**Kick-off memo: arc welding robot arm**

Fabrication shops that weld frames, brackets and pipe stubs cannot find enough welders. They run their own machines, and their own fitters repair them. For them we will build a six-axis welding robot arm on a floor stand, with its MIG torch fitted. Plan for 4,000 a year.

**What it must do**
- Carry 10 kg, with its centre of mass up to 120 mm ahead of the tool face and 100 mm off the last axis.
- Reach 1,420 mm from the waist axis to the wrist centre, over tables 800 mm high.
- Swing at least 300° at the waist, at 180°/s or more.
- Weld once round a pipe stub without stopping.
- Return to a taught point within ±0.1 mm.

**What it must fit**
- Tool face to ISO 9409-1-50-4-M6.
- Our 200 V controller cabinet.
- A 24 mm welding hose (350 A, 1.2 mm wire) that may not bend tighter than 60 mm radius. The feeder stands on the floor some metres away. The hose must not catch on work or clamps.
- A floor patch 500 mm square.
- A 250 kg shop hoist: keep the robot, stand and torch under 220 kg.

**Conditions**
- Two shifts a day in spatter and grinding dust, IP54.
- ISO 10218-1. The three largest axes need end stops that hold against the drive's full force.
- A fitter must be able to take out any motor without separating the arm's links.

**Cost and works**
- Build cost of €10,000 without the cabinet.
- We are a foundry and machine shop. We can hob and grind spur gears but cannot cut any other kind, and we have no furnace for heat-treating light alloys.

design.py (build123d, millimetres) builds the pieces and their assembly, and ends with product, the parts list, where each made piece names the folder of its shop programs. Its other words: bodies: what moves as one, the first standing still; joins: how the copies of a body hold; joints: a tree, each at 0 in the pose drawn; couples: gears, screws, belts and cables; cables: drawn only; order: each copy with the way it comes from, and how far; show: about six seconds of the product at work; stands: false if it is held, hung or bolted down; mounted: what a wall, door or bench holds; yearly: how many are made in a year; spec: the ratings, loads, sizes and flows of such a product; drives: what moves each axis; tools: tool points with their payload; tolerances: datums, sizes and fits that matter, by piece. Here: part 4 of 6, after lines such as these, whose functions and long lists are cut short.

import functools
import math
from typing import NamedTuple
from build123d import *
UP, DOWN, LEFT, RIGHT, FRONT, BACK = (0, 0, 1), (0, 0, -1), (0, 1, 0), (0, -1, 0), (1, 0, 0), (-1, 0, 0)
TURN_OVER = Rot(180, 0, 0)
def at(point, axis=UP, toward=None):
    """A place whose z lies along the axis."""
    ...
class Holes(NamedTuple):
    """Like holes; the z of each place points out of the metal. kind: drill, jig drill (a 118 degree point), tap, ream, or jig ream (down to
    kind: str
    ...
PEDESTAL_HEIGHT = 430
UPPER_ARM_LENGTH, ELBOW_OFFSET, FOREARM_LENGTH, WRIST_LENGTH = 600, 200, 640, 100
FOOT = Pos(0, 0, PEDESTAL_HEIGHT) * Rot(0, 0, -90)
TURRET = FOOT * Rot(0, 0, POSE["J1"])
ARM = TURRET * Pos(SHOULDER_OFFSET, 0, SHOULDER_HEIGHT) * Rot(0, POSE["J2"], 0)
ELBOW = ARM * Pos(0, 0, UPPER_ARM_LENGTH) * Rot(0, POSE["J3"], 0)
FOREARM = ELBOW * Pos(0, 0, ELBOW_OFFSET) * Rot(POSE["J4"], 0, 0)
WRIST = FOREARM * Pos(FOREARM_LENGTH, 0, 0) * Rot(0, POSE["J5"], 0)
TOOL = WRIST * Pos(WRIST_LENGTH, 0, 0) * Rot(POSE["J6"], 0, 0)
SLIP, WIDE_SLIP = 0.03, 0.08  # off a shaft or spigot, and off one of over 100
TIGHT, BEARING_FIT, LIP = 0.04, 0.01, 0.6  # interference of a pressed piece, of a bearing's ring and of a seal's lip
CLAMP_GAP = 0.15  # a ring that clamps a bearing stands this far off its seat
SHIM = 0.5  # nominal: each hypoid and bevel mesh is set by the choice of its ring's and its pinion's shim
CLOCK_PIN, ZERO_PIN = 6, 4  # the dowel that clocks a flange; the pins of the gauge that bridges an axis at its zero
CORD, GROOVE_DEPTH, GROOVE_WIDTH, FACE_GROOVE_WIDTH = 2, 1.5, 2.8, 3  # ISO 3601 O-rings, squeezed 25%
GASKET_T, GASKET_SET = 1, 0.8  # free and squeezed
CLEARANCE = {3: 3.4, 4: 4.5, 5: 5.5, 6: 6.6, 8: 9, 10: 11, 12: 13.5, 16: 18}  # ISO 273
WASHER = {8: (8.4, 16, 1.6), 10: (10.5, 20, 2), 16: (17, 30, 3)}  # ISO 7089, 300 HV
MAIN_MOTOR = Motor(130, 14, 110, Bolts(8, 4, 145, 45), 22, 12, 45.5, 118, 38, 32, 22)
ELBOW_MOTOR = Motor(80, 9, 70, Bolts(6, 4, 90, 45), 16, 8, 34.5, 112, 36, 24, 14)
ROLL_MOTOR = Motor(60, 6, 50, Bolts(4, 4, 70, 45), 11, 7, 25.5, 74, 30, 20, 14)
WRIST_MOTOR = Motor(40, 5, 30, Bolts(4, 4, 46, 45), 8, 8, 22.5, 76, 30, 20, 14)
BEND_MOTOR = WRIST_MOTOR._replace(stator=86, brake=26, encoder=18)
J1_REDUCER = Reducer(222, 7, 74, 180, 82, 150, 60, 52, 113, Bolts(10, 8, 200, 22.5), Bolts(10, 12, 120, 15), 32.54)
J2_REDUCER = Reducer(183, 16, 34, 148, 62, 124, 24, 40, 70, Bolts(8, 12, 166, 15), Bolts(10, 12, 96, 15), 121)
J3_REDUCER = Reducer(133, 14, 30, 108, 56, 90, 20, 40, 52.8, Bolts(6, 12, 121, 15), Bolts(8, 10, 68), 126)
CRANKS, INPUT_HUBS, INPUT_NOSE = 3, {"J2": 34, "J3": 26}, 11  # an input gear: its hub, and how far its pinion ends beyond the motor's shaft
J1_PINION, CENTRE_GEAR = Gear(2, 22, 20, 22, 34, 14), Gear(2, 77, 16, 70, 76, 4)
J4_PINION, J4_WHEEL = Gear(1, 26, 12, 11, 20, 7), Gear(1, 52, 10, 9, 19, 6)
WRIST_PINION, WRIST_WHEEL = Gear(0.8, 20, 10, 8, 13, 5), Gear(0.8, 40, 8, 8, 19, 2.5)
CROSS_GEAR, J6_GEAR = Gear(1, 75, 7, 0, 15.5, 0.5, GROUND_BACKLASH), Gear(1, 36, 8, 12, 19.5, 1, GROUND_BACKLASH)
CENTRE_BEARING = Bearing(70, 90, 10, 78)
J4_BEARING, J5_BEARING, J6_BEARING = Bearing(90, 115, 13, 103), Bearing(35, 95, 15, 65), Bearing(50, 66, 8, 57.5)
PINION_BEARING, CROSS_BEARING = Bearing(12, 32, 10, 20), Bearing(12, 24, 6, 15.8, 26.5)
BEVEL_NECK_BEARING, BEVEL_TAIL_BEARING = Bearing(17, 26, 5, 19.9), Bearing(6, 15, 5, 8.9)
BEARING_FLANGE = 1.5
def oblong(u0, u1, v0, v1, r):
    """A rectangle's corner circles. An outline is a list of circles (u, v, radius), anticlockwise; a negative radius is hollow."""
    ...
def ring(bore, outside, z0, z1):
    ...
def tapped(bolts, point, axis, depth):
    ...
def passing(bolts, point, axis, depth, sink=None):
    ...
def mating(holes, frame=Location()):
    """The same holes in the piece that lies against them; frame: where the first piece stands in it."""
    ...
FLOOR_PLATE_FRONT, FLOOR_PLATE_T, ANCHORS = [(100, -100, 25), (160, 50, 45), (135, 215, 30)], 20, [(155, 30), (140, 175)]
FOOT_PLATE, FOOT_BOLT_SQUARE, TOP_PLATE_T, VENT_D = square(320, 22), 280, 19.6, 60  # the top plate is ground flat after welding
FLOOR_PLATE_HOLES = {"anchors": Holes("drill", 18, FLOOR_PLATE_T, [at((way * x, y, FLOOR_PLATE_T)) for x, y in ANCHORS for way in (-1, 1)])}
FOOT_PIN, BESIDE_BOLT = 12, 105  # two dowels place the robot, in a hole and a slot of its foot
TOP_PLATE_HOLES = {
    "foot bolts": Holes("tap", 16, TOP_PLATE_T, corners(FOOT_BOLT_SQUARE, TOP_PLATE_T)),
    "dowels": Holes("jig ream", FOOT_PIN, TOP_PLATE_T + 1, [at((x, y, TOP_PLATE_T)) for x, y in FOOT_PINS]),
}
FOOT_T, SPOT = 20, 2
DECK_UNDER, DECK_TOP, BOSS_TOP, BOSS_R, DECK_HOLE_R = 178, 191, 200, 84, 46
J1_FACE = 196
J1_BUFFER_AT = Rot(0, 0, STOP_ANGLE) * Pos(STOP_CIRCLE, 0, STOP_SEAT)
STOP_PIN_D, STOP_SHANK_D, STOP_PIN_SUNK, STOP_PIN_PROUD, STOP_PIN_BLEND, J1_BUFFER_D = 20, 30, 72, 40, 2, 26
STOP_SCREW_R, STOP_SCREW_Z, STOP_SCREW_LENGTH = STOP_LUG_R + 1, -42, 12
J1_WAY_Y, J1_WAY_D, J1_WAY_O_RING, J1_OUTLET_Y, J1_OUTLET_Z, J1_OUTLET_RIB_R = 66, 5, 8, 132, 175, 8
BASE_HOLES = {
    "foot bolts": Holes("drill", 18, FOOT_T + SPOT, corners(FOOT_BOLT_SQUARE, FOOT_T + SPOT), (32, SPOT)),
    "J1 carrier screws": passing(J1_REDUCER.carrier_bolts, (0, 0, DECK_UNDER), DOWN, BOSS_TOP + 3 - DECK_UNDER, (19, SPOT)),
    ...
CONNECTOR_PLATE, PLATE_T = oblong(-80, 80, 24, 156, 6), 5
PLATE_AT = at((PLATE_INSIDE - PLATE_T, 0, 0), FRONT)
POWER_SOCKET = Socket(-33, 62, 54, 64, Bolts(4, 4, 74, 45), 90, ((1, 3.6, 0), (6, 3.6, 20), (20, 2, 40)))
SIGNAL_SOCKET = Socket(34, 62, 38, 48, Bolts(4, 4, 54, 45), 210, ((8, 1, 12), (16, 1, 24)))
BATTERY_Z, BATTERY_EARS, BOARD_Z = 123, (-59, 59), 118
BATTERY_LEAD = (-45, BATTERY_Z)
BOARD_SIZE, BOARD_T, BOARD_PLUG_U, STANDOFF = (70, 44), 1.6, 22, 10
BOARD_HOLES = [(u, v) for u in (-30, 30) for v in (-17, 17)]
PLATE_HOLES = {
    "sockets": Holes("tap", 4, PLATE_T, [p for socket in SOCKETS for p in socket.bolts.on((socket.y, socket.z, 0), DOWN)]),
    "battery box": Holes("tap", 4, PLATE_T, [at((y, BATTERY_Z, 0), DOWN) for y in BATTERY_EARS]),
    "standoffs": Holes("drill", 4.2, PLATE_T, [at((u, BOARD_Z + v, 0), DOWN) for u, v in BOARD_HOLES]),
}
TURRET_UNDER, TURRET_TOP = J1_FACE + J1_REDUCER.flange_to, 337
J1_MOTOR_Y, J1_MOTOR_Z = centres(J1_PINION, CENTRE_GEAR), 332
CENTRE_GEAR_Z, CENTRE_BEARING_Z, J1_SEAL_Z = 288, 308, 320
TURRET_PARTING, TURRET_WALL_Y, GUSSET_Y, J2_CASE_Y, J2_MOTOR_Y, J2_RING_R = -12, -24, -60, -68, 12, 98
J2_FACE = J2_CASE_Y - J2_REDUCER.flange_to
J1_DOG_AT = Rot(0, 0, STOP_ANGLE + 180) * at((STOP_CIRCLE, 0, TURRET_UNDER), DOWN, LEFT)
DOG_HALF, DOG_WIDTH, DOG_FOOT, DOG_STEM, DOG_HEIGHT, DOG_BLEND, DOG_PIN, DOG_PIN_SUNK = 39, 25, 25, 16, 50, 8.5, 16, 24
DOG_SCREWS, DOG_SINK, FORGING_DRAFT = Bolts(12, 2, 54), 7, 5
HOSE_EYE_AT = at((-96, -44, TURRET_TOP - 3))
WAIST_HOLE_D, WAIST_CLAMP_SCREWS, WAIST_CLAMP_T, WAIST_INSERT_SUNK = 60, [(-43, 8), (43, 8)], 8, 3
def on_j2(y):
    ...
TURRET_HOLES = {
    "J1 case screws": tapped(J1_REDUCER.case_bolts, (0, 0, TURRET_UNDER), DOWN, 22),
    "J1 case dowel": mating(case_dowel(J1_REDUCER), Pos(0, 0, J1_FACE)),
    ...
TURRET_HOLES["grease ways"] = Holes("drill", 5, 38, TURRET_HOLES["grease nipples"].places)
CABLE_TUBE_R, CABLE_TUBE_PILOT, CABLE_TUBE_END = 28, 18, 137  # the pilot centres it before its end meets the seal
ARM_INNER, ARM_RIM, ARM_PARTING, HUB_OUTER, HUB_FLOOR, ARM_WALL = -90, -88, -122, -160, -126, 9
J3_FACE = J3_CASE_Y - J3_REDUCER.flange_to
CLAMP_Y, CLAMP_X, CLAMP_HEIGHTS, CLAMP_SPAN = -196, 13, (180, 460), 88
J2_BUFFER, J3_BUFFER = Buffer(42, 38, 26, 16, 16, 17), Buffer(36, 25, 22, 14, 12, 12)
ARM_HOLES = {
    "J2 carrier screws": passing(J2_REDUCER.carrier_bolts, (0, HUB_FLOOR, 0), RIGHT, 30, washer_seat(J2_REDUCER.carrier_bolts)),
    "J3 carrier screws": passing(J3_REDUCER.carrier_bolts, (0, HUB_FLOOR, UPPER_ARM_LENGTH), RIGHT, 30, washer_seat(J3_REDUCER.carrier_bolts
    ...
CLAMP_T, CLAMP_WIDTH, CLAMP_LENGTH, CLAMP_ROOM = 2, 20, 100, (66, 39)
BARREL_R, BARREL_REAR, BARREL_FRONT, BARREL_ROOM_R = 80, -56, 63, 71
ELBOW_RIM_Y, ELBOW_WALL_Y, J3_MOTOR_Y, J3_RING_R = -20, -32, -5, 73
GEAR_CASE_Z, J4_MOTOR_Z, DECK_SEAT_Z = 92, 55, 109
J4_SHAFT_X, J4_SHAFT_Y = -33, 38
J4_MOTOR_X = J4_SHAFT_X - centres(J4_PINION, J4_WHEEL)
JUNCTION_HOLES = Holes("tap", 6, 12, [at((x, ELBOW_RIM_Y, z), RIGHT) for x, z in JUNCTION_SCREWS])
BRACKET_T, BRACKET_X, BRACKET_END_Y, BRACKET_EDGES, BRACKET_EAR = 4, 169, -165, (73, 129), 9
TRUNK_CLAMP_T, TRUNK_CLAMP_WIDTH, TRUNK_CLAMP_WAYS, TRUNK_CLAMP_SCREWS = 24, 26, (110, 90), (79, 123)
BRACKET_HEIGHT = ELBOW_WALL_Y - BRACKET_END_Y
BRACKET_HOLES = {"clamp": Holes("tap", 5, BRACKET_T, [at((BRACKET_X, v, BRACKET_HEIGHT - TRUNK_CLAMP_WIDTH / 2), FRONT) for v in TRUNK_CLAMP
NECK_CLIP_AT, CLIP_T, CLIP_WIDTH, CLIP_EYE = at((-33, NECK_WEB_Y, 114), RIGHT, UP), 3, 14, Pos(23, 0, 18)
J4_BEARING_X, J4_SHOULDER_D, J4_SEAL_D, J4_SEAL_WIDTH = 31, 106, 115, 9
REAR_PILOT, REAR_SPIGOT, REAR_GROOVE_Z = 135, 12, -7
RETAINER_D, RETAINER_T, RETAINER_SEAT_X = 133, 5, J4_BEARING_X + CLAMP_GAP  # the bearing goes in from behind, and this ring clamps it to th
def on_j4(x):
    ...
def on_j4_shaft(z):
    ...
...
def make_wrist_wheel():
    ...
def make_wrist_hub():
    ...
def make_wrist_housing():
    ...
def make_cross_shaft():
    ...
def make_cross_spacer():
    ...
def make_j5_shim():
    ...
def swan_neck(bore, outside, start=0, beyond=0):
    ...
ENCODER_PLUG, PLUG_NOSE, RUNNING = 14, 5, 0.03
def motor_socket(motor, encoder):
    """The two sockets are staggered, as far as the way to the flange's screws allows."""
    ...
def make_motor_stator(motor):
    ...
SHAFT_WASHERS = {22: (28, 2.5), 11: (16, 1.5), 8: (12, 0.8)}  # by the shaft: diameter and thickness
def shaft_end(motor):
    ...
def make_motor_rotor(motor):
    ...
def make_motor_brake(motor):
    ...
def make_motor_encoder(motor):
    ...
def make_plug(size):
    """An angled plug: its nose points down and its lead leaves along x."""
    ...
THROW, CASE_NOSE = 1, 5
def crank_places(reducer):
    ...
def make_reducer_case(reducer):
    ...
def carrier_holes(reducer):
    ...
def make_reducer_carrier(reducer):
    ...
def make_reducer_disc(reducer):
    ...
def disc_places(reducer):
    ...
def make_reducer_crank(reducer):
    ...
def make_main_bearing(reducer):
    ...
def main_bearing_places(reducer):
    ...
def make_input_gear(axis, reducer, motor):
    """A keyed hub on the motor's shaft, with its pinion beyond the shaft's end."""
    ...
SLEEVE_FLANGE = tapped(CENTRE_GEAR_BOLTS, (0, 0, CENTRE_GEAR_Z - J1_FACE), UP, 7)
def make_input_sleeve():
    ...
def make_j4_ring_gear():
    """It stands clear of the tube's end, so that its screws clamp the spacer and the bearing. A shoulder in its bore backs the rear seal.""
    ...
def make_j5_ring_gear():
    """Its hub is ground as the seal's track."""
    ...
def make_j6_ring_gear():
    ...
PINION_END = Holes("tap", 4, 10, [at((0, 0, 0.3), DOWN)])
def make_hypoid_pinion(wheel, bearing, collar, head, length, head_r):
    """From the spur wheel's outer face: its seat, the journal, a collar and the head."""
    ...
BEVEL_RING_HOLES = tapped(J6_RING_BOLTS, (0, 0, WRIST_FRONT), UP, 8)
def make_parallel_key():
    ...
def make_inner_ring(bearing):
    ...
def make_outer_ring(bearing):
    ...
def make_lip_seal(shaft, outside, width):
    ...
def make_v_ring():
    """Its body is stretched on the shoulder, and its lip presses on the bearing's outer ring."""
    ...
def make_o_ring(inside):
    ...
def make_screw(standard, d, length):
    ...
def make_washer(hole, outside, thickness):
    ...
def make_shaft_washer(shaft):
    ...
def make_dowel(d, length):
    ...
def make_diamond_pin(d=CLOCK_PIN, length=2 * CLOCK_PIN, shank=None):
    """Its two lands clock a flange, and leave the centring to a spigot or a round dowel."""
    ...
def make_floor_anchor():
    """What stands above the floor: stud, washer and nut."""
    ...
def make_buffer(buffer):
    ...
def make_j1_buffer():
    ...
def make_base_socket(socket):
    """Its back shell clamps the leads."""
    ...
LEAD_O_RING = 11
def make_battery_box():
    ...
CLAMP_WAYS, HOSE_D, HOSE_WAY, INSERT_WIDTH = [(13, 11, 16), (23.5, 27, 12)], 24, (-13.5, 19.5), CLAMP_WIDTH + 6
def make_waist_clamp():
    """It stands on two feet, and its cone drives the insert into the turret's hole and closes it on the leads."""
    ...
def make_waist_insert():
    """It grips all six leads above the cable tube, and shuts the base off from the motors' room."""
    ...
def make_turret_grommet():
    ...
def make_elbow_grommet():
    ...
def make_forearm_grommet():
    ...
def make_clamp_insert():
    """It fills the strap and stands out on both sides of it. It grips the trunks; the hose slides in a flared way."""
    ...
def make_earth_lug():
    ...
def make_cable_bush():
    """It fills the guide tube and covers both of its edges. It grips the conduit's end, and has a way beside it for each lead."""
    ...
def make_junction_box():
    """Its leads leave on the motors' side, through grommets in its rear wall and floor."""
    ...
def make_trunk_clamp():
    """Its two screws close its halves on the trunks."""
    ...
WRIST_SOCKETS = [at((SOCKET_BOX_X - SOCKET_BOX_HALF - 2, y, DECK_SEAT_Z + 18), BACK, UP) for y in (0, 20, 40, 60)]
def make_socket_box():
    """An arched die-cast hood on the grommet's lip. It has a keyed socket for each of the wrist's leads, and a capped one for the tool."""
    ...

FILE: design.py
HOSE_EYE = Pos(-48, 0, 18)


def make_hose_eye():
    with BuildPart() as piece:
        add(plate(oblong(-44, 8, -8, 8, 3), 6, [(0, 0, CLEARANCE[8])]).moved(Pos(0, 0, 3)))
        turn(ring(CLEARANCE[8], 20, 0, 9), 0)
        add(HOSE_EYE * Rot(90, 0, 0) * spun(ring(0, HOSE_D + 14, -10, 10), 1))
        add(HOSE_EYE * Rot(90, 0, 0) * spun(ring(0, HOSE_D + 1, -10, 10)), mode=Mode.SUBTRACT)
    return piece.part


@functools.cache
def make_hose_clip():
    x, _, z = CLIP_EYE.position
    with BuildPart() as piece:
        with BuildSketch(Plane.XZ):
            add([belt(oblong(-CLIP_WIDTH / 2, x, 0, CLIP_T, 0)), belt(oblong(x - 9, x, 0, z, 0))])
            with Locations((x, z)):
                Circle(HOSE_D / 2 + 0.5 + CLIP_T)
                Circle(HOSE_D / 2 + 0.5, mode=Mode.SUBTRACT)
        extrude(amount=CLIP_WIDTH / 2, both=True)
        fillet(piece.edges().filter_by(lambda edge: edge.is_closed), 2)
        Hole(CLEARANCE[5] / 2)
    return piece.part


def make_hose_plug():
    return turned([(0, 0), (18, 0), (22, 70), (27, 70), (27, 96), (12, 96), (12, 112), (0, 112)])


SENSOR_HOLES = tapped(HOLDER_BOLTS, (0, 0, HOLDER_X), UP, 9)
SENSOR_LEAD, DRIVE_LEAD = (HOLDER_X - 8, 0, -SENSOR_R - 6), (DRIVE_X + 12, 0, -78)


def dowel_slot(holes, centre):
    """The last of the holes, drawn out toward what centres the face."""
    place = holes.places[-1]
    with BuildPart(mode=Mode.PRIVATE) as slot:
        with BuildSketch(Plane(place.position, x_dir=centre - place.position, z_dir=place.z_axis.direction)):
            SlotCenterToCenter(TORCH_SLOT_PLAY, holes.d)
        extrude(amount=-holes.depth)
    return slot.part


def make_collision_sensor():
    """Each face has a hole and a slot for its two dowels."""
    pins = {"adapter dowels": mating(SENSOR_DOWELS), "holder dowels": mating(HOLDER_DOWELS, Pos(0, 0, HOLDER_X))}
    with BuildPart() as piece:
        turn(ring(HOLLOW, 2 * SENSOR_R, SENSOR_X, HOLDER_X), 1)
        add([spun(ring(2 * SENSOR_R - 1.2, 2 * SENSOR_R, z, z + 2)) for z in (SENSOR_X + 8, HOLDER_X - 18)], mode=Mode.SUBTRACT)
        add(at((0, 2 - SENSOR_R, SENSOR_LEAD[0]), RIGHT) * spun(ring(0, 11, 0, 8)))
        drill({"holder": SENSOR_HOLES, "screws": passing(SENSOR_BOLTS, (0, 0, HOLDER_X), UP, HOLDER_X - SENSOR_X, (7.5, 29)), **pins})
        for holes in pins.values():
            add(dowel_slot(holes, holes.places[0].position), mode=Mode.SUBTRACT)
    return piece.part


NECK_SLIT, NECK_COLLAR = 1.5, 24
LINER_BORE, LINER_D, LINER_SPIGOT, LINER_SPIGOT_LENGTH, LINER_COLLAR, LINER_FLATS, LINER_FERRULE = 1.6, 3.8, 6, 10, 8, 7, 2.8
NECK_CLAMP = Holes("tap", 5, 19, [at((-13.5, -NECK_SLIT / 2, DRIVE_END_X - NECK_COLLAR / 2), LEFT)])


def make_wire_drive():
    """The torch body, with its pull motor, roller knob and plug on one side. Its nose is a slit collar."""
    spigot, end, seat = (HOLLOW - SLIP) / 2, DRIVE_END_X, NECK_X - LINER_SPIGOT_LENGTH - 0.2
    with BuildPart() as piece:
        turn([(0, DRIVE_X - 24), (spigot, DRIVE_X - 24), (spigot, DRIVE_X), (29, DRIVE_X, 3), (28, end - 34, 20), (19, end, 3), (NECK_D / 2 + RUNNING, end), (NECK_D / 2 + RUNNING, NECK_X),
              (LINER_SPIGOT / 2, NECK_X), (LINER_SPIGOT / 2, seat), (LINER_BORE / 2, seat, 0), (LINER_BORE / 2, seat - 20), (0, seat - 20)])
        add(slab(oblong(-19, 19, DRIVE_X + 1, DRIVE_X + 112, 8), side(-10), 34, 5))
        add(at((0, -42, DRIVE_LEAD[0]), RIGHT) * spun(ring(0, 17, 0, -42 - DRIVE_LEAD[2]), 2))
        add(at((0, -42, DRIVE_X + 56), RIGHT) * spun([(0, 0), (5, 0), (5, 14), (8, 14), (8, 44), (0, 44)], 1))
        with Locations((0, 0, end - NECK_COLLAR)):
            Box(30, NECK_SLIT, NECK_COLLAR, align=(Align.MAX, Align.CENTER, Align.MIN), mode=Mode.SUBTRACT)
            Box(30, 60, NECK_SLIT, align=(Align.MAX, Align.CENTER, Align.MIN), mode=Mode.SUBTRACT)
        with Locations((0, NECK_KEY_DEPTH - 0.2 - NECK_D / 2, NECK_X)):
            Box(NECK_KEY - SLIP, NECK_KEY, NECK_KEY_LENGTH - NECK_KEY / 2, align=(Align.CENTER, Align.MAX, Align.MIN))
        drill({"neck clamp": NECK_CLAMP, "screw": Holes("drill", CLEARANCE[5], 24, [NECK_CLAMP.places[0] * Pos(0, 0, 24 + NECK_SLIT)], (10, 19.5)),
               "dowel": mating(DRIVE_DOWEL, Pos(0, 0, HOLDER_X))})
        add(dowel_slot(mating(DRIVE_DOWEL, Pos(0, 0, HOLDER_X)), Vector(0, 0, DRIVE_X)), mode=Mode.SUBTRACT)
    return piece.part


TIP_THREAD = 7


def make_contact_tip():
    with BuildPart() as piece:
        turn([(0.7, 1.5 - TIP_THREAD, 0), (1.4, -TIP_THREAD, 0), (3, -TIP_THREAD), (3, 0), (4, 0), (4, 14, 0), (2.5, 21), (0.7, 21, 0)])
        with Locations((4.5, 0, 4), (-4.5, 0, 4)):
            Box(2, 8, 6, mode=Mode.SUBTRACT)
    return piece.part


def make_wire_liner():
    """Its nipple enters the wire drive and centres it in the neck, with two flats for the gas. Its ferrule centres it in the diffuser, where the tip holds it."""
    inside, spigot, collar, end = LINER_BORE / 2, (LINER_SPIGOT - WIDE_SLIP) / 2, NECK_D / 2 - NECK_WALL - 0.15, DIFFUSER[-1][1] - TIP_THREAD
    with BuildPart() as piece:
        turn([(inside, 3 - LINER_SPIGOT_LENGTH, 0), (2, -LINER_SPIGOT_LENGTH, 0), (spigot, -LINER_SPIGOT_LENGTH), (spigot, 0), (collar, 0), (collar, LINER_COLLAR), (inside, LINER_COLLAR, 0)])
        Box(NECK_D, LINER_FLATS, 2 * NECK_RUN, mode=Mode.INTERSECT)
        add(swan_neck(LINER_BORE, LINER_D, LINER_COLLAR, end))
        add(NECK_AT.inverse() * NECK_TIP * spun(ring(LINER_D - 1, 2 * DIFFUSER[-1][0] - 0.15, end - LINER_FERRULE, end - 0.2), 0.3))
    return piece.part


def make_neck_sleeve():
    return swan_neck(NECK_D - 0.2, NECK_D + 2, DRIVE_END_X - NECK_X)


def make_nozzle_insulator():
    """Its collar keeps the nozzle off the live neck."""
    inside, outside = DIFFUSER_THREAD / 2, NOZZLE_THREAD / 2
    return turned([(inside, 0), (12, 0), (12, INSULATOR_COLLAR), (outside, INSULATOR_COLLAR), (outside, INSULATOR_LENGTH), (inside, INSULATOR_LENGTH)])


def make_grease_nipple():
    with BuildPart() as piece:
        turn([(0, -5.5), (3, -5.5), (3, 3), (2.2, 7), (3.2, 9), (2, 11), (0, 11)], 0)
        with BuildSketch():
            RegularPolygon(3.5, 6, major_radius=False)
        extrude(amount=3.5)
    return piece.part


# ---------------------------------------------------------------- where things stand

J1_REDUCER_AT, J1_CASE_AT = FOOT * at((0, 0, J1_FACE)), TURRET * at((0, 0, J1_FACE))
J2_REDUCER_AT, J2_CASE_AT = ARM * at((0, J2_FACE, 0), LEFT), TURRET * at(on_j2(J2_FACE), LEFT)
J3_REDUCER_AT, J3_CASE_AT = ARM * at((0, J3_FACE, UPPER_ARM_LENGTH), LEFT), ELBOW * at((0, J3_FACE, 0), LEFT)
MOTORS = {"J1": MAIN_MOTOR, "J2": MAIN_MOTOR, "J3": ELBOW_MOTOR, "J4": ROLL_MOTOR, "J5": BEND_MOTOR, "J6": WRIST_MOTOR}
MOTOR_AT = {
    "J1": TURRET * at((0, J1_MOTOR_Y, J1_MOTOR_Z), DOWN, RIGHT),
    "J2": TURRET * at(on_j2(J2_MOTOR_Y), RIGHT, DOWN),
    "J3": ELBOW * at((0, J3_MOTOR_Y, 0), RIGHT, DOWN),
    "J4": ELBOW * at((J4_MOTOR_X, J4_SHAFT_Y, J4_MOTOR_Z), UP, RIGHT),
    **{axis: FOREARM * at((MOTOR_PLATE_X, y, z), FRONT, RIGHT) for axis, (y, z) in WRIST_MOTORS.items()},
}
ROTOR_AT = {**MOTOR_AT, "J4": MOTOR_AT["J4"] * Rot(0, 0, 90)}


def pinion_at(axis, gear):
    return ROTOR_AT[axis] * at((0, 0, MOTORS[axis].shoulder + gear.hub + gear.width), DOWN)


def washer_at(axis):
    return ROTOR_AT[axis] * Pos(0, 0, MOTORS[axis].shaft_length + 0.5)


def plug_at(axis, encoder):
    return MOTOR_AT[axis] * motor_socket(MOTORS[axis], encoder) * Rot(0, 0, 180 * (axis in WRIST_MOTORS))


# Each pinion points a tooth at its wheel, and the wheel turns a gap to it.
SLEEVE_AT = TURRET * at((0, 0, J1_FACE), UP, RIGHT)
J4_SHAFT_AT = ELBOW * at(on_j4_shaft(GEAR_CASE_Z - 22), UP, BACK) * Rot(0, 0, 180 / J4_WHEEL.teeth)
WRIST_SHAFT_AT = [FOREARM * at((WRIST_WHEEL_X, y, z), FRONT, LEFT) * Rot(0, 0, 180 / WRIST_WHEEL.teeth) for y, z in WRIST_SHAFTS.values()]
CROSS_SHAFT_AT = WRIST * at((0, CROSS_GEAR_Y, 0), RIGHT, BACK)
BEVEL_PINION_AT = WRIST * at((BEVEL_X, CROSS_GEAR_Y, 0), RIGHT, BACK)

J4_SHAFT_BEARINGS = [J4_SHAFT_AT * p for p in (Pos(0, 0, J4_WHEEL.width + J4_WHEEL.hub), at((0, 0, J4_COLLAR - SHIM), DOWN))]
WRIST_SHAFT_BEARINGS = [shaft * p for shaft in WRIST_SHAFT_AT for p in (Pos(0, 0, WRIST_WHEEL.width + WRIST_WHEEL.hub), at((0, 0, WRIST_COLLAR - SHIM), DOWN))]
CROSS_BEARINGS = [WRIST * at((0, WRIST_SPLIT + BEARING_FLANGE, 0), RIGHT), WRIST * at((0, HUB_END_Y - BEARING_FLANGE, 0), LEFT)]
BEVEL_NECK_AT, BEVEL_TAIL_AT = BEVEL_PINION_AT * Pos(0, 0, -J6_GEAR.hub - BEVEL_NECK_BEARING.width), WRIST * at((BEVEL_X, WRIST_SPLIT, 0), RIGHT)
EARTH_AT = BASE_HOLES["earth"].places[0] * Pos(0, 0, -SPOT)
PANEL = FOOT * PLATE_AT
BOARD_AT = PANEL * Pos(0, BOARD_Z, STANDOFF)
CLAMPS = [ARM * at((CLAMP_X, CLAMP_Y, z), RIGHT) for z in CLAMP_HEIGHTS]
REAR_COVER_AT = ELBOW * at(on_j4(BARREL_REAR), BACK)
BRACKET_AT = ELBOW * side(ELBOW_WALL_Y).location
LOWER_CLAMP_HOLE, UPPER_CLAMP_HOLE = (BRACKET_HOLES["clamp"]._replace(places=[place]) for place in BRACKET_HOLES["clamp"].places)
HOSE_CLIPS = [BRACKET_AT * UPPER_CLAMP_HOLE.places[0] * Pos(0, 0, TRUNK_CLAMP_T), ELBOW * NECK_CLIP_AT]
ALONG_FOREARM, ALONG_WRIST, ALONG_TOOL = (frame * at((0, 0, 0), FRONT) for frame in (FOREARM, WRIST, TOOL))
BEVEL_RING_AT = ALONG_TOOL * Pos(0, 0, -WRIST_LENGTH)
J6_RING_AT = CROSS_SHAFT_AT * Pos(0, 0, CROSS_GEAR_Y - J6_RING_Y)
IN_GROOVE = Pos(0, 0, CORD / 2 - GROOVE_DEPTH)
HOSE_PLUG_AT = FOOT * at((-150, 400, 27 - PEDESTAL_HEIGHT), LEFT)
NIPPLES = [*[TURRET * p * Pos(0, 0, -4) for p in TURRET_HOLES["grease nipples"].places], REAR_COVER_AT * REAR_COVER_HOLES["grease nipple"].places[0],
           ELBOW * ELBOW_HOLES["grease nipple"].places[0] * Pos(0, 0, -4)]


class Screws(NamedTuple):
    """A set of screws: the tapped holes that take them, and the thickness that they clamp."""
    body: str
    frame: Location
    holes: Holes
    grip: float
    length: int
    standard: str = "ISO4762"


SCREWS = {
    "Foot bolt": Screws("base", FOOT * Pos(0, 0, -TOP_PLATE_T), TOP_PLATE_HOLES["foot bolts"], FOOT_T + 3, 40),
    "J1 carrier screw": Screws("base", J1_REDUCER_AT, carrier_holes(J1_REDUCER)["output"], J1_FACE - DECK_UNDER - SPOT, 30),
    "Cable tube screw": Screws("base", J1_REDUCER_AT, carrier_holes(J1_REDUCER)["cable tube"], 5, 12),
    "Connector plate screw": Screws("base", FOOT, BASE_HOLES["connector plate"], PLATE_T + GASKET_SET, 12),
    "Earth screw, nylon patch": Screws("base", FOOT, BASE_HOLES["earth"], 1 - SPOT, 10),
    "Stop pin screw, nylon patch": Screws("base", FOOT, BASE_HOLES["stop pin screw"], STOP_SCREW_LENGTH - STOP_SCREW_R + (STOP_SHANK_D - SLIP) / 2, STOP_SCREW_LENGTH, "ISO4026"),
    "J1 drain plug": Screws("base", FOOT, BASE_HOLES["grease outlet"], -1, 10, "ISO4026"),
    "Socket screw, thread lock": Screws("base", PANEL, PLATE_HOLES["sockets"], 3, 8),
    "Battery box screw, nylon patch": Screws("base", PANEL, PLATE_HOLES["battery box"], 3, 8),
    "Board screw, thread lock": Screws("base", BOARD_AT, Holes("tap", 3, STANDOFF, [Pos(u, v) for u, v in BOARD_HOLES]), BOARD_T, 6),
    "J1 case screw": Screws("turret", TURRET, TURRET_HOLES["J1 case screws"], 50, 70),
    "J1 dog screw": Screws("turret", TURRET, TURRET_HOLES["J1 dog"], DOG_FOOT - DOG_SINK, 40),
    "J1 motor screw": Screws("turret", TURRET, TURRET_HOLES["J1 motor"], MAIN_MOTOR.flange, 30),
    "J2 case screw": Screws("turret", TURRET, TURRET_HOLES["J2 case screws"], J2_REDUCER.flange_to - J2_REDUCER.flange_from, 35),
    "J2 motor screw": Screws("turret", TURRET, TURRET_HOLES["J2 motor"], MAIN_MOTOR.flange, 30),
    "Shoulder cover screw": Screws("turret", TURRET, SHOULDER_COVER_HOLES["screws"], TURRET_PARTING - TURRET_WALL_Y - SPOT, 20),
    "Hose eye screw": Screws("turret", TURRET, TURRET_HOLES["hose eye"], 6, 25),
    "Waist clamp screw": Screws("turret", TURRET, TURRET_HOLES["waist clamp"], WAIST_CLAMP_T, 16),
    "Centre gear screw": Screws("J1 centre gear", SLEEVE_AT, SLEEVE_FLANGE, 10, 16),
    **{f"{axis} pinion screw, thread lock": Screws(f"{axis} rotor", ROTOR_AT[axis], shaft_end(motor), INPUT_NOSE if axis in INPUT_HUBS else SHAFT_WASHERS[motor.shaft][1] + 0.5,
                                                  length, "ISO7380" if axis in WRIST_MOTORS else "ISO4762") for (axis, motor), length in zip(MOTORS.items(), (16, 25, 20, 10, 8, 8))},
    "J2 carrier screw": Screws("upper arm", J2_REDUCER_AT, carrier_holes(J2_REDUCER)["output"], J2_FACE - HUB_FLOOR - SPOT, 35),
    "J3 carrier screw": Screws("upper arm", J3_REDUCER_AT, carrier_holes(J3_REDUCER)["output"], J3_FACE - HUB_FLOOR - SPOT, 35),
    "J2 buffer screw": Screws("upper arm", ARM, ARM_HOLES["buffer"], J2_BUFFER.grip, 65),
    "Blanking screw": Screws("upper arm", ARM, ARM_HOLES["switch cam"], 0, 10, "ISO7380"),
    "Arm drain plug": Screws("upper arm", ARM, ARM_HOLES["grease outlets"], 0, 10, "ISO4026"),
    "J3 buffer screw": Screws("elbow", ELBOW, ELBOW_HOLES["buffer"], J3_BUFFER.grip, 50),
    "Harness clamp screw": Screws("upper arm", ARM, ARM_HOLES["clamps"], CLAMP_T, 10),
    "J3 case screw": Screws("elbow", ELBOW, ELBOW_HOLES["J3 case screws"], J3_REDUCER.flange_to - J3_REDUCER.flange_from, 30),
    "J3 motor screw": Screws("elbow", ELBOW, ELBOW_HOLES["J3 motor"], ELBOW_MOTOR.flange, 20),
    "Retainer screw": Screws("elbow", ELBOW, ELBOW_HOLES["retainer"], RETAINER_T + CLAMP_GAP, 16),
    "Rear cover screw": Screws("elbow", ELBOW, ELBOW_HOLES["rear cover"], 4, 12),
    "Pinion housing screw": Screws("elbow", ELBOW, ELBOW_HOLES["pinion housing"], 6, 16),
    "Gear case screw": Screws("elbow", ELBOW, ELBOW_HOLES["gear case"], GEAR_CASE_Z - J4_MOTOR_Z, 50),
    "J4 motor screw": Screws("elbow", ELBOW, GEAR_CASE_HOLES["motor"], ROLL_MOTOR.flange, 12),
    "Socket box screw": Screws("elbow", ELBOW, ELBOW_HOLES["socket box"], 3, 12),
    "Junction box screw": Screws("elbow", ELBOW, JUNCTION_HOLES, ELBOW_RIM_Y - ELBOW_WALL_Y + BRACKET_T, 25),
    "Trunk clamp screw, nylon patch": Screws("elbow", BRACKET_AT, LOWER_CLAMP_HOLE, TRUNK_CLAMP_T, 30),
    "Clamp and clip screw, nylon patch": Screws("elbow", BRACKET_AT, UPPER_CLAMP_HOLE, TRUNK_CLAMP_T + CLIP_T, 35),
    "Hose clip screw, nylon patch": Screws("elbow", ELBOW, ELBOW_HOLES["hose clip"], CLIP_T, 12),
    "Elbow cover screw": Screws("elbow", ELBOW, ELBOW_COVER_HOLES["screws"], ELBOW_RIM_Y - ELBOW_WALL_Y - SPOT, 20),
    "J4 drain plug": Screws("elbow", REAR_COVER_AT, REAR_COVER_HOLES["grease outlet"], 0, 8, "ISO4026"),
    "J4 wheel screw, thread lock": Screws("J4 pinion shaft", J4_SHAFT_AT, PINION_END, 1.8, 10),
    "J4 ring screw": Screws("forearm", ALONG_FOREARM, TUBE_HOLES["ring gear"], TUBE_REAR - J4_RING_X + J4_RING_WEB, 20),
    "Seam screw": Screws("forearm", ALONG_FOREARM, TUBE_HOLES["seam screws"], SEAM_SEAT_X - SEAM_X - SEAM_SPIGOT, 30),
    "J5 bearing screw, thread lock": Screws("forearm", FOREARM, FOREARM_HOLES["J5 bearing"], J5_BEARING.width - 4, 20),
    "Drive block screw": Screws("forearm", FOREARM, FOREARM_HOLES["drive block"], BLOCK_Y - BLOCK_OUTER - 18, 30),
    "Wrist motor screw": Screws("forearm", FOREARM, MOTOR_PLATE_HOLES["motors"], WRIST_MOTOR.flange, 12),
    "Motor plate screw": Screws("forearm", FOREARM, BLOCK_HOLES["motor plate"], MOTOR_PLATE_T, 20),
    "Tie screw": Screws("forearm", FOREARM, MOTOR_PLATE_HOLES["tie screw"], BLOCK_STEP_X - BLOCK_REAR - 6, 20),
    "Side cover screw": Screws("forearm", FOREARM, FOREARM_HOLES["covers"], SIDE_COVER_T + GASKET_SET, 10, "ISO7380"),
    "Grease plug": Screws("forearm", FOREARM, FOREARM_HOLES["grease plugs"], 0, 10, "ISO4026"),
    "J5 wheel screw, thread lock": Screws("J5 pinion shaft", WRIST_SHAFT_AT[0], PINION_END, 2.3, 10),
    "J6 wheel screw, thread lock": Screws("J6 pinion shaft", WRIST_SHAFT_AT[1], PINION_END, 2.3, 10),
    "J5 ring screw": Screws("wrist", WRIST, HUB_HOLES["ring gear screws"], J5_BEARING.width + 6, 30),
    "Wrist hub screw": Screws("wrist", WRIST, WRIST_HOLES["hub screws"], 6, 12),
    "Bearing cap screw": Screws("wrist", WRIST, WRIST_HOLES["bearing cap"], 10, 16),
    "Wrist grease plug": Screws("wrist", WRIST, WRIST_HOLES["grease plugs"], -0.5, 8, "ISO4026"),
    "Cross shaft screw, thread lock": Screws("J6 cross shaft", CROSS_SHAFT_AT, CROSS_SHAFT_HOLES["end screw"], 2, 8),
    "Bevel ring screw": Screws("flange", BEVEL_RING_AT, BEVEL_RING_HOLES, 15, 20),
    "Adapter screw": Screws("flange", ALONG_TOOL, TOOL_FLANGE_HOLES["tool screws"], 5, 12),
    "Sensor screw": Screws("flange", ALONG_TOOL, ADAPTER_HOLES["sensor"], 39, 45),
    "Holder screw": Screws("flange", ALONG_TOOL, SENSOR_HOLES, 23, 30),
    "Holder set screw, nylon patch": Screws("flange", ALONG_TOOL * Pos(0, 0, HOLDER_X), HOLDER_HOLES["set screws"], 10 - HOLDER_R + (HOLLOW - SLIP) / 2, 10, "ISO4026"),
    "Neck clamp screw": Screws("flange", ALONG_TOOL, NECK_CLAMP, 6, 20),
}


def washers(name):
    s = SCREWS[name]
    return [s.frame * place * Pos(0, 0, s.grip) * TURN_OVER * make_washer(*WASHER[s.holes.d]) for place in s.holes.places]


def dowels(frame, holes, length, sunk=None):
    return [frame * place * Pos(0, 0, -(sunk or length / 2)) * make_dowel(holes.d, length) for place in holes.places]

def round_pin(frame, holes):
    return dowels(frame, holes, PAIRED_PIN_LENGTH)[0]


def diamond_pin(frame, holes):
    """The second of a pair, with its lands across the line to the first."""
    first, second = holes.places
    place = at(second.position, tuple(second.z_axis.direction), tuple(first.position - second.position))
    return frame * place * Pos(0, 0, -PAIRED_PIN_LENGTH / 2) * make_diamond_pin(holes.d, PAIRED_PIN_LENGTH)


PAIRED_PIN_LENGTH, PINNED = 10, [(FOREARM, FOREARM_HOLES["dowels"]), (FOREARM, BLOCK_HOLES["motor plate dowels"]), (WRIST, WRIST_HOLES["dowels"])]
# The holes that the clocking dowels are pressed into
CLOCKED = [(FOOT, BASE_HOLES["J1 carrier dowel"]), (TURRET, TURRET_HOLES["J1 case dowel"]), (TURRET, TURRET_HOLES["J2 case dowel"]), (ARM, ARM_HOLES["J2 carrier dowel"]),
           (ARM, ARM_HOLES["J3 carrier dowel"]), (ELBOW, ELBOW_HOLES["J3 case dowel"]), (ALONG_FOREARM, TUBE_HOLES["seam dowel"])]


def fitted(name):
    s = SCREWS[name]
    return [s.frame * place * Pos(0, 0, s.grip) * make_screw(s.standard, s.holes.d, s.length) for place in s.holes.places]


if __name__ == "__main__":
    assembly = Compound(children=[
        FOOT * Pos(0, 0, -PEDESTAL_HEIGHT) * make_floor_plate(),  # Floor plate-1
        Pos(0, 0, FLOOR_PLATE_T) * make_column(),  # Column-1
        FOOT * Pos(0, 0, -TOP_PLATE_T) * make_top_plate(),  # Top plate-1
        *[FOOT * place * Pos(0, 0, -PEDESTAL_HEIGHT - FLOOR_PLATE_T) * make_floor_anchor() for place in FLOOR_PLATE_HOLES["anchors"].places],  # Floor anchor
        FOOT * make_base(),  # Base-1
        *washers("Foot bolt"),  # Foot washer
        *dowels(FOOT * Pos(0, 0, -TOP_PLATE_T), TOP_PLATE_HOLES["dowels"], 2 * FOOT_PIN),  # Foot dowel
        *[frame * holes.places[0] * Pos(0, 0, -CLOCK_PIN) * make_diamond_pin() for frame, holes in CLOCKED],  # Clocking dowel
        PANEL * make_connector_plate(),  # Connector plate-1
        PANEL * Pos(0, 0, PLATE_T) * make_connector_gasket(),  # Connector gasket-1
        PANEL * Pos(POWER_SOCKET.y, POWER_SOCKET.z) * IN_GROOVE * make_o_ring(POWER_SOCKET.d + CORD),  # Power socket O-ring-1
        PANEL * Pos(SIGNAL_SOCKET.y, SIGNAL_SOCKET.z) * IN_GROOVE * make_o_ring(SIGNAL_SOCKET.d + CORD),  # Socket O-ring-1
        PANEL * Pos(*BATTERY_LEAD) * IN_GROOVE * make_o_ring(LEAD_O_RING),  # Battery O-ring-1
        PANEL * at((POWER_SOCKET.y, POWER_SOCKET.z, 0), DOWN) * make_base_socket(POWER_SOCKET),  # Power socket-1
        PANEL * at((SIGNAL_SOCKET.y, SIGNAL_SOCKET.z, 0), DOWN) * make_base_socket(SIGNAL_SOCKET),  # Signal socket-1
        PANEL * at((0, BATTERY_Z, 0), DOWN) * make_battery_box(),  # Battery box-1
        *[PANEL * Pos(u, BOARD_Z + v) * make_washer(3, 4.2, STANDOFF) for u, v in BOARD_HOLES],  # Standoff
        BOARD_AT * make_battery_board(),  # Battery board-1
        FOOT * EARTH_AT * make_earth_lug(),  # Earth lug-1
        J1_REDUCER_AT * TURN_OVER * IN_GROOVE * make_o_ring(J1_REDUCER.bore + 2 * CORD),  # J1 carrier O-ring-1
        J1_REDUCER_AT * at((0, J1_WAY_Y, 0), DOWN) * IN_GROOVE * make_o_ring(J1_WAY_O_RING),  # Grease way O-ring-1
        J2_REDUCER_AT * TURN_OVER * IN_GROOVE * make_o_ring(J2_REDUCER.bore + 2 * CORD),  # J2 carrier O-ring-1
        J3_REDUCER_AT * TURN_OVER * IN_GROOVE * make_o_ring(J3_REDUCER.bore + 2 * CORD),  # J3 carrier O-ring-1
        J1_REDUCER_AT * make_cable_tube(),  # Cable tube-1
        FOOT * J1_BUFFER_AT * make_j1_stop_pin(),  # J1 stop pin-1
        FOOT * J1_BUFFER_AT * make_j1_buffer(),  # J1 buffer-1
        TURRET * make_turret(),  # Turret-1
        TURRET * make_shoulder_cover(),  # Shoulder cover-1
        TURRET * make_shoulder_cover_seal(),  # Shoulder cover seal-1
        TURRET * side(GUSSET_Y).location * make_turret_grommet(),  # Turret grommet-1
        TURRET * Pos(0, 0, TURRET_TOP) * make_waist_clamp(),  # Waist clamp-1
        TURRET * Pos(0, 0, TURRET_TOP) * make_waist_insert(),  # Waist clamp insert-1
        TURRET * J1_DOG_AT * make_j1_dog(),  # J1 dog-1
        *dowels(TURRET, TURRET_HOLES["J1 dog dowel"], DOG_PIN_SUNK + DOG_PIN, DOG_PIN_SUNK),  # J1 dog dowel
        TURRET * HOSE_EYE_AT * make_hose_eye(),  # Hose eye-1
        TURRET * at((0, 0, J1_SEAL_Z + 8), DOWN) * make_lip_seal(2 * CABLE_TUBE_R, 72, 8),  # Cable tube seal-1
        TURRET * Pos(0, 0, CENTRE_BEARING_Z) * make_outer_ring(CENTRE_BEARING),  # Centre bearing outer-1
        TURRET * Pos(0, 0, CENTRE_BEARING_Z) * make_inner_ring(CENTRE_BEARING),  # Centre bearing inner-1
        SLEEVE_AT * make_input_sleeve(),  # J1 input gear-1
        SLEEVE_AT * Pos(0, 0, CENTRE_GEAR_Z - J1_FACE) * make_centre_gear(),  # Centre gear-1
        pinion_at("J1", J1_PINION) * make_j1_pinion(),  # J1 pinion-1
        washer_at("J1") * make_shaft_washer(MAIN_MOTOR.shaft),  # Main pinion washer-1
        *[washer_at(axis) * make_shaft_washer(WRIST_MOTOR.shaft) for axis in WRIST_MOTORS],  # Wrist pinion washer
        ROTOR_AT["J2"] * make_input_gear("J2", J2_REDUCER, MAIN_MOTOR),  # J2 input gear-1
        ROTOR_AT["J3"] * make_input_gear("J3", J3_REDUCER, ELBOW_MOTOR),  # J3 input gear-1
        J1_CASE_AT * make_reducer_case(J1_REDUCER),  # J1 reducer case-1
        *[J1_CASE_AT * place * make_main_bearing(J1_REDUCER) for place in main_bearing_places(J1_REDUCER)],  # J1 main bearing
        J1_CASE_AT * Pos(0, 0, CASE_NOSE) * make_lip_seal(J1_REDUCER.carrier, J1_REDUCER.carrier + 8, 5),  # J1 output seal-1
        J1_CASE_AT * Pos(0, 0, J1_REDUCER.flange_to + 3.9) * make_o_ring(J1_REDUCER.spigot - 2 * GROOVE_DEPTH),  # J1 O-ring-1
        J1_REDUCER_AT * make_reducer_carrier(J1_REDUCER),  # J1 reducer carrier-1
        *[J1_REDUCER_AT * place * make_reducer_disc(J1_REDUCER) for place in disc_places(J1_REDUCER)],  # J1 cycloid disc
        *[J1_REDUCER_AT * place * make_reducer_crank(J1_REDUCER) for place in crank_places(J1_REDUCER)],  # J1 crankshaft
        J2_CASE_AT * make_reducer_case(J2_REDUCER),  # J2 reducer case-1
        *[J2_CASE_AT * place * make_main_bearing(J2_REDUCER) for place in main_bearing_places(J2_REDUCER)],  # J2 main bearing
        J2_CASE_AT * Pos(0, 0, CASE_NOSE) * make_lip_seal(J2_REDUCER.carrier, J2_REDUCER.carrier + 8, 5),  # J2 output seal-1
        J2_CASE_AT * Pos(0, 0, J2_REDUCER.flange_to + 3.9) * make_o_ring(J2_REDUCER.spigot - 2 * GROOVE_DEPTH),  # J2 O-ring-1
        J2_REDUCER_AT * make_reducer_carrier(J2_REDUCER),  # J2 reducer carrier-1
        *[J2_REDUCER_AT * place * make_reducer_disc(J2_REDUCER) for place in disc_places(J2_REDUCER)],  # J2 cycloid disc
        *[J2_REDUCER_AT * place * make_reducer_crank(J2_REDUCER) for place in crank_places(J2_REDUCER)],  # J2 crankshaft
        J3_CASE_AT * make_reducer_case(J3_REDUCER),  # J3 reducer case-1
        *[J3_CASE_AT * place * make_main_bearing(J3_REDUCER) for place in main_bearing_places(J3_REDUCER)],  # J3 main bearing
        J3_CASE_AT * Pos(0, 0, CASE_NOSE) * make_lip_seal(J3_REDUCER.carrier, J3_REDUCER.carrier + 8, 5),  # J3 output seal-1
        J3_CASE_AT * Pos(0, 0, J3_REDUCER.flange_to + 3.9) * make_o_ring(J3_REDUCER.spigot - 2 * GROOVE_DEPTH),  # J3 O-ring-1
        J3_REDUCER_AT * make_reducer_carrier(J3_REDUCER),  # J3 reducer carrier-1
        *[J3_REDUCER_AT * place * make_reducer_disc(J3_REDUCER) for place in disc_places(J3_REDUCER)],  # J3 cycloid disc
        *[J3_REDUCER_AT * place * make_reducer_crank(J3_REDUCER) for place in crank_places(J3_REDUCER)],  # J3 crankshaft
        MOTOR_AT["J1"] * make_motor_stator(MAIN_MOTOR),  # J1 motor stator-1
        ROTOR_AT["J1"] * make_motor_rotor(MAIN_MOTOR),  # J1 motor rotor-1
        MOTOR_AT["J1"] * make_motor_brake(MAIN_MOTOR),  # J1 brake-1
        MOTOR_AT["J1"] * make_motor_encoder(MAIN_MOTOR),  # J1 encoder-1
        MOTOR_AT["J2"] * make_motor_stator(MAIN_MOTOR),  # J2 motor stator-1
        ROTOR_AT["J2"] * make_motor_rotor(MAIN_MOTOR),  # J2 motor rotor-1
        MOTOR_AT["J2"] * make_motor_brake(MAIN_MOTOR),  # J2 brake-1
        MOTOR_AT["J2"] * make_motor_encoder(MAIN_MOTOR),  # J2 encoder-1
        MOTOR_AT["J3"] * make_motor_stator(ELBOW_MOTOR),  # J3 motor stator-1
        ROTOR_AT["J3"] * make_motor_rotor(ELBOW_MOTOR),  # J3 motor rotor-1
        MOTOR_AT["J3"] * make_motor_brake(ELBOW_MOTOR),  # J3 brake-1
        MOTOR_AT["J3"] * make_motor_encoder(ELBOW_MOTOR),  # J3 encoder-1
        MOTOR_AT["J4"] * make_motor_stator(ROLL_MOTOR),  # J4 motor stator-1
        ROTOR_AT["J4"] * make_motor_rotor(ROLL_MOTOR),  # J4 motor rotor-1
        MOTOR_AT["J4"] * make_motor_brake(ROLL_MOTOR),  # J4 brake-1
        MOTOR_AT["J4"] * make_motor_encoder(ROLL_MOTOR),  # J4 encoder-1
        MOTOR_AT["J5"] * make_motor_stator(BEND_MOTOR),  # J5 motor stator-1
        ROTOR_AT["J5"] * make_motor_rotor(BEND_MOTOR),  # J5 motor rotor-1
        MOTOR_AT["J5"] * make_motor_brake(BEND_MOTOR),  # J5 brake-1
        MOTOR_AT["J5"] * make_motor_encoder(BEND_MOTOR),  # J5 encoder-1
        MOTOR_AT["J6"] * make_motor_stator(WRIST_MOTOR),  # J6 motor stator-1
        ROTOR_AT["J6"] * make_motor_rotor(WRIST_MOTOR),  # J6 motor rotor-1
        MOTOR_AT["J6"] * make_motor_brake(WRIST_MOTOR),  # J6 brake-1
        MOTOR_AT["J6"] * make_motor_encoder(WRIST_MOTOR),  # J6 encoder-1
        *[MOTOR_AT[axis] * IN_GROOVE * make_o_ring(MAIN_MOTOR.pilot + CORD) for axis in ("J1", "J2")],  # Main motor O-ring
        MOTOR_AT["J3"] * IN_GROOVE * make_o_ring(ELBOW_MOTOR.pilot + CORD),  # J3 motor O-ring-1
        MOTOR_AT["J4"] * IN_GROOVE * make_o_ring(ROLL_MOTOR.pilot + CORD),  # J4 motor O-ring-1
        *[plug_at(axis, False) * make_plug(MAIN_MOTOR.plug) for axis in ("J1", "J2")],  # Main motor plug
        *[plug_at(axis, False) * make_plug(ELBOW_MOTOR.plug) for axis in ("J3", "J4", "J5", "J6")],  # Motor plug
        *[plug_at(axis, True) * make_plug(ENCODER_PLUG) for axis in MOTORS],  # Encoder plug
        ARM * make_upper_arm(),  # Upper arm-1
        ARM * ARM_HOLES["buffer"].places[0] * make_buffer(J2_BUFFER),  # J2 buffer-1
        ELBOW * ELBOW_HOLES["buffer"].places[0] * make_buffer(J3_BUFFER),  # J3 buffer-1
        *washers("J2 carrier screw"),  # J2 carrier washer
        *washers("J3 carrier screw"),  # J3 carrier washer
        *[place * make_harness_clamp() for place in CLAMPS],  # Harness clamp
        *[place * side(INSERT_WIDTH / 2).location * make_clamp_insert() for place in CLAMPS],  # Clamp insert
        ELBOW * make_elbow_housing(),  # Elbow housing-1
        ELBOW * make_elbow_cover(),  # Elbow cover-1
        ELBOW * make_elbow_cover_seal(),  # Elbow cover seal-1
        ELBOW * at(on_j4(J4_BEARING_X), BACK) * make_j4_retainer(),  # J4 retainer-1
        ELBOW * at(on_j4(BARREL_FRONT), BACK) * make_lip_seal(100, J4_SEAL_D, J4_SEAL_WIDTH),  # J4 front seal-1
        ELBOW * at(on_j4(J4_BEARING_X), FRONT) * make_outer_ring(J4_BEARING),  # J4 bearing outer-1
        REAR_COVER_AT * make_rear_cover(),  # Rear cover-1
        REAR_COVER_AT * Pos(0, 0, REAR_GROOVE_Z + GROOVE_WIDTH / 2) * make_o_ring(REAR_PILOT - 2 * GROOVE_DEPTH),  # Rear cover O-ring-1
        REAR_COVER_AT * make_guide_tube(),  # Guide tube-1
        REAR_COVER_AT * make_cable_bush(),  # Cable bush-1
        ELBOW * make_junction_box(),  # Junction box-1
        BRACKET_AT * make_harness_bracket(),  # Harness bracket-1
        BRACKET_AT * Pos(BRACKET_X, 0, BRACKET_HEIGHT - TRUNK_CLAMP_WIDTH) * make_trunk_clamp(),  # Trunk clamp-1
        *[place * make_hose_clip() for place in HOSE_CLIPS],  # Hose clip
        ELBOW * make_socket_box(),  # Socket box-1
        *[ELBOW * place * make_plug(ENCODER_PLUG) for place in WRIST_SOCKETS],  # Wrist lead plug
        ELBOW * Pos(0, 0, DECK_SEAT_Z) * make_elbow_grommet(),  # Elbow grommet-1
        *[place * make_grease_nipple() for place in NIPPLES],  # Grease nipple
        ELBOW * at(on_j4_shaft(GEAR_CASE_Z), DOWN) * make_pinion_housing(),  # Pinion housing-1
        ELBOW * make_j4_gear_case(),  # J4 gear case-1
        ELBOW * at(on_j4_shaft(GEAR_CASE_Z)) * IN_GROOVE * make_o_ring(59),  # Gear case O-ring-1
        J4_SHAFT_BEARINGS[0] * Pos(0, 0, PINION_BEARING.width) * make_j4_pinion_spacer(),  # J4 pinion spacer-1
        *[place * make_outer_ring(PINION_BEARING) for place in J4_SHAFT_BEARINGS],  # J4 pinion bearing outer
        *[place * make_inner_ring(PINION_BEARING) for place in J4_SHAFT_BEARINGS],  # J4 pinion bearing inner
        J4_SHAFT_AT * make_hypoid_pinion(J4_WHEEL, PINION_BEARING, J4_COLLAR, 70, 95, 10),  # J4 hypoid pinion-1
        J4_SHAFT_AT * make_j4_wheel(),  # J4 wheel-1
        pinion_at("J4", J4_PINION) * make_j4_pinion(),  # J4 pinion-1
        *[place * make_shaft_washer(ROLL_MOTOR.shaft) for place in (J4_SHAFT_AT * TURN_OVER, J6_RING_AT, washer_at("J4"))],  # End washer
        ALONG_FOREARM * make_forearm_tube(),  # Forearm tube-1
        ELBOW * at(on_j4(0), FRONT) * make_conduit(),  # Conduit-1
        ALONG_FOREARM * Pos(0, 0, CONDUIT_RING_X) * make_conduit_ring(),  # Conduit ring-1
        ALONG_FOREARM * Pos(0, 0, J4_BEARING_X) * make_inner_ring(J4_BEARING),  # J4 bearing inner-1
        ALONG_FOREARM * make_j4_spacer(),  # J4 spacer-1
        ALONG_FOREARM * Pos(0, 0, BARREL_FRONT - 16) * make_washer(100 - 2 * TIGHT, 100.5, 16),  # J4 wear sleeve-1
        ALONG_FOREARM * Pos(0, 0, J4_RING_X) * make_washer(90.2, 110, SHIM),  # J4 shim-1
        FOREARM * at((J4_RING_X, 0, 0), BACK) * make_j4_ring_gear(),  # J4 ring gear-1
        FOREARM * at((J4_RING_X - J4_SEAL_SHOULDER, 0, 0), BACK) * make_lip_seal(2 * GUIDE_TUBE_R, 70, 7),  # J4 rear seal-1
        FOREARM * make_forearm_housing(),  # Forearm housing-1
        FOREARM * side(CASE_OUTER).location * make_forearm_gasket(),  # Forearm gasket-1
        FOREARM * side(CASE_OUTER - GASKET_SET).location * make_side_cover(),  # Side cover-1
        FOREARM * side(TROUGH_FLOOR).location * make_forearm_grommet(),  # Forearm grommet-1
        FOREARM * make_drive_block(),  # Drive block-1
        FOREARM * make_motor_plate(),  # Motor plate-1
        FOREARM * at((MOTOR_PLATE_X + (MOTOR_PLATE_T - SEAL_T) / 2, 0, 0), FRONT) * make_bulkhead_seal(),  # Bulkhead seal-1
        *[MOTOR_AT[axis] * TURN_OVER * IN_GROOVE * make_o_ring(WRIST_MOTOR_O_RING) for axis in WRIST_MOTORS],  # Wrist motor O-ring
        *[place * TURN_OVER * make_washer(12.1, 18, SHIM) for place in (J4_SHAFT_BEARINGS + WRIST_SHAFT_BEARINGS)[1::2]],  # Pinion shim
        *[round_pin(frame, holes) for frame, holes in PINNED],  # Dowel
        *[diamond_pin(frame, holes) for frame, holes in PINNED],  # Diamond pin
        *[pinion_at(axis, WRIST_PINION) * make_wrist_pinion() for axis in WRIST_MOTORS],  # Wrist pinion
        *[place * make_wrist_wheel() for place in WRIST_SHAFT_AT],  # Wrist wheel
        *[place * TURN_OVER * make_washer(4.3, 12, 2) for place in WRIST_SHAFT_AT],  # Wheel washer
        *[place * make_outer_ring(PINION_BEARING) for place in WRIST_SHAFT_BEARINGS],  # Wrist pinion bearing outer
        *[place * make_inner_ring(PINION_BEARING) for place in WRIST_SHAFT_BEARINGS],  # Wrist pinion bearing inner
        *[place * Pos(0, 0, PINION_BEARING.width) * make_wrist_pinion_spacer() for place in WRIST_SHAFT_BEARINGS[::2]],  # Wrist pinion spacer
        WRIST_SHAFT_AT[0] * make_hypoid_pinion(WRIST_WHEEL, PINION_BEARING, WRIST_COLLAR, 77.5, 112, 6.5),  # J5 hypoid pinion-1
        WRIST_SHAFT_AT[1] * make_hypoid_pinion(WRIST_WHEEL, PINION_BEARING, WRIST_COLLAR, 77.5, 112, 6.5),  # J6 hypoid pinion-1
        FOREARM * at(on_j5(J5_BEARING_Y), LEFT) * make_outer_ring(J5_BEARING),  # J5 bearing outer-1
        FOREARM * at(on_j5(J5_BEARING_Y - CLAMP_GAP), RIGHT) * make_lip_seal(J5_SEAL_SHAFT, J5_SEAL_D, J5_SEAL_WIDTH),  # J5 output seal-1
        WRIST * at((0, HUB_PLATE_Y + V_RING_GROOVE[2], 0), RIGHT) * make_v_ring(),  # J5 dust seal-1
        WRIST * at((0, HUB_SHOULDER_Y, 0), RIGHT) * IN_GROOVE * make_o_ring(HUB_O_RING),  # Wrist hub O-ring-1
        WRIST * at((0, J5_BEARING_Y, 0), LEFT) * make_inner_ring(J5_BEARING),  # J5 bearing inner-1
        WRIST * at((0, J5_BEARING_Y, 0), RIGHT) * make_j5_ring_gear(),  # J5 ring gear-1
        WRIST * at((0, J5_BEARING_Y, 0), RIGHT) * make_j5_shim(),  # J5 shim-1
        WRIST * make_wrist_hub(),  # Wrist hub-1
        WRIST * make_wrist_housing(),  # Wrist housing-1
        *[place * make_outer_ring(CROSS_BEARING) for place in CROSS_BEARINGS],  # Cross bearing outer
        *[place * make_inner_ring(CROSS_BEARING) for place in CROSS_BEARINGS],  # Cross bearing inner
        CROSS_BEARINGS[0] * Pos(0, 0, CROSS_BEARING.width) * make_cross_spacer(),  # Cross spacer-1
        CROSS_BEARINGS[1] * TURN_OVER * make_washer(12.1, 15.5, SHIM),  # J6 shim-1
        CROSS_SHAFT_AT * make_cross_shaft(),  # Cross shaft-1
        CROSS_SHAFT_AT * at((CROSS_JOURNAL_R - 2.5, 0, CROSS_KEY_Z), FRONT, UP) * make_parallel_key(),  # Parallel key-1
        J6_RING_AT * make_j6_ring_gear(),  # J6 ring gear-1
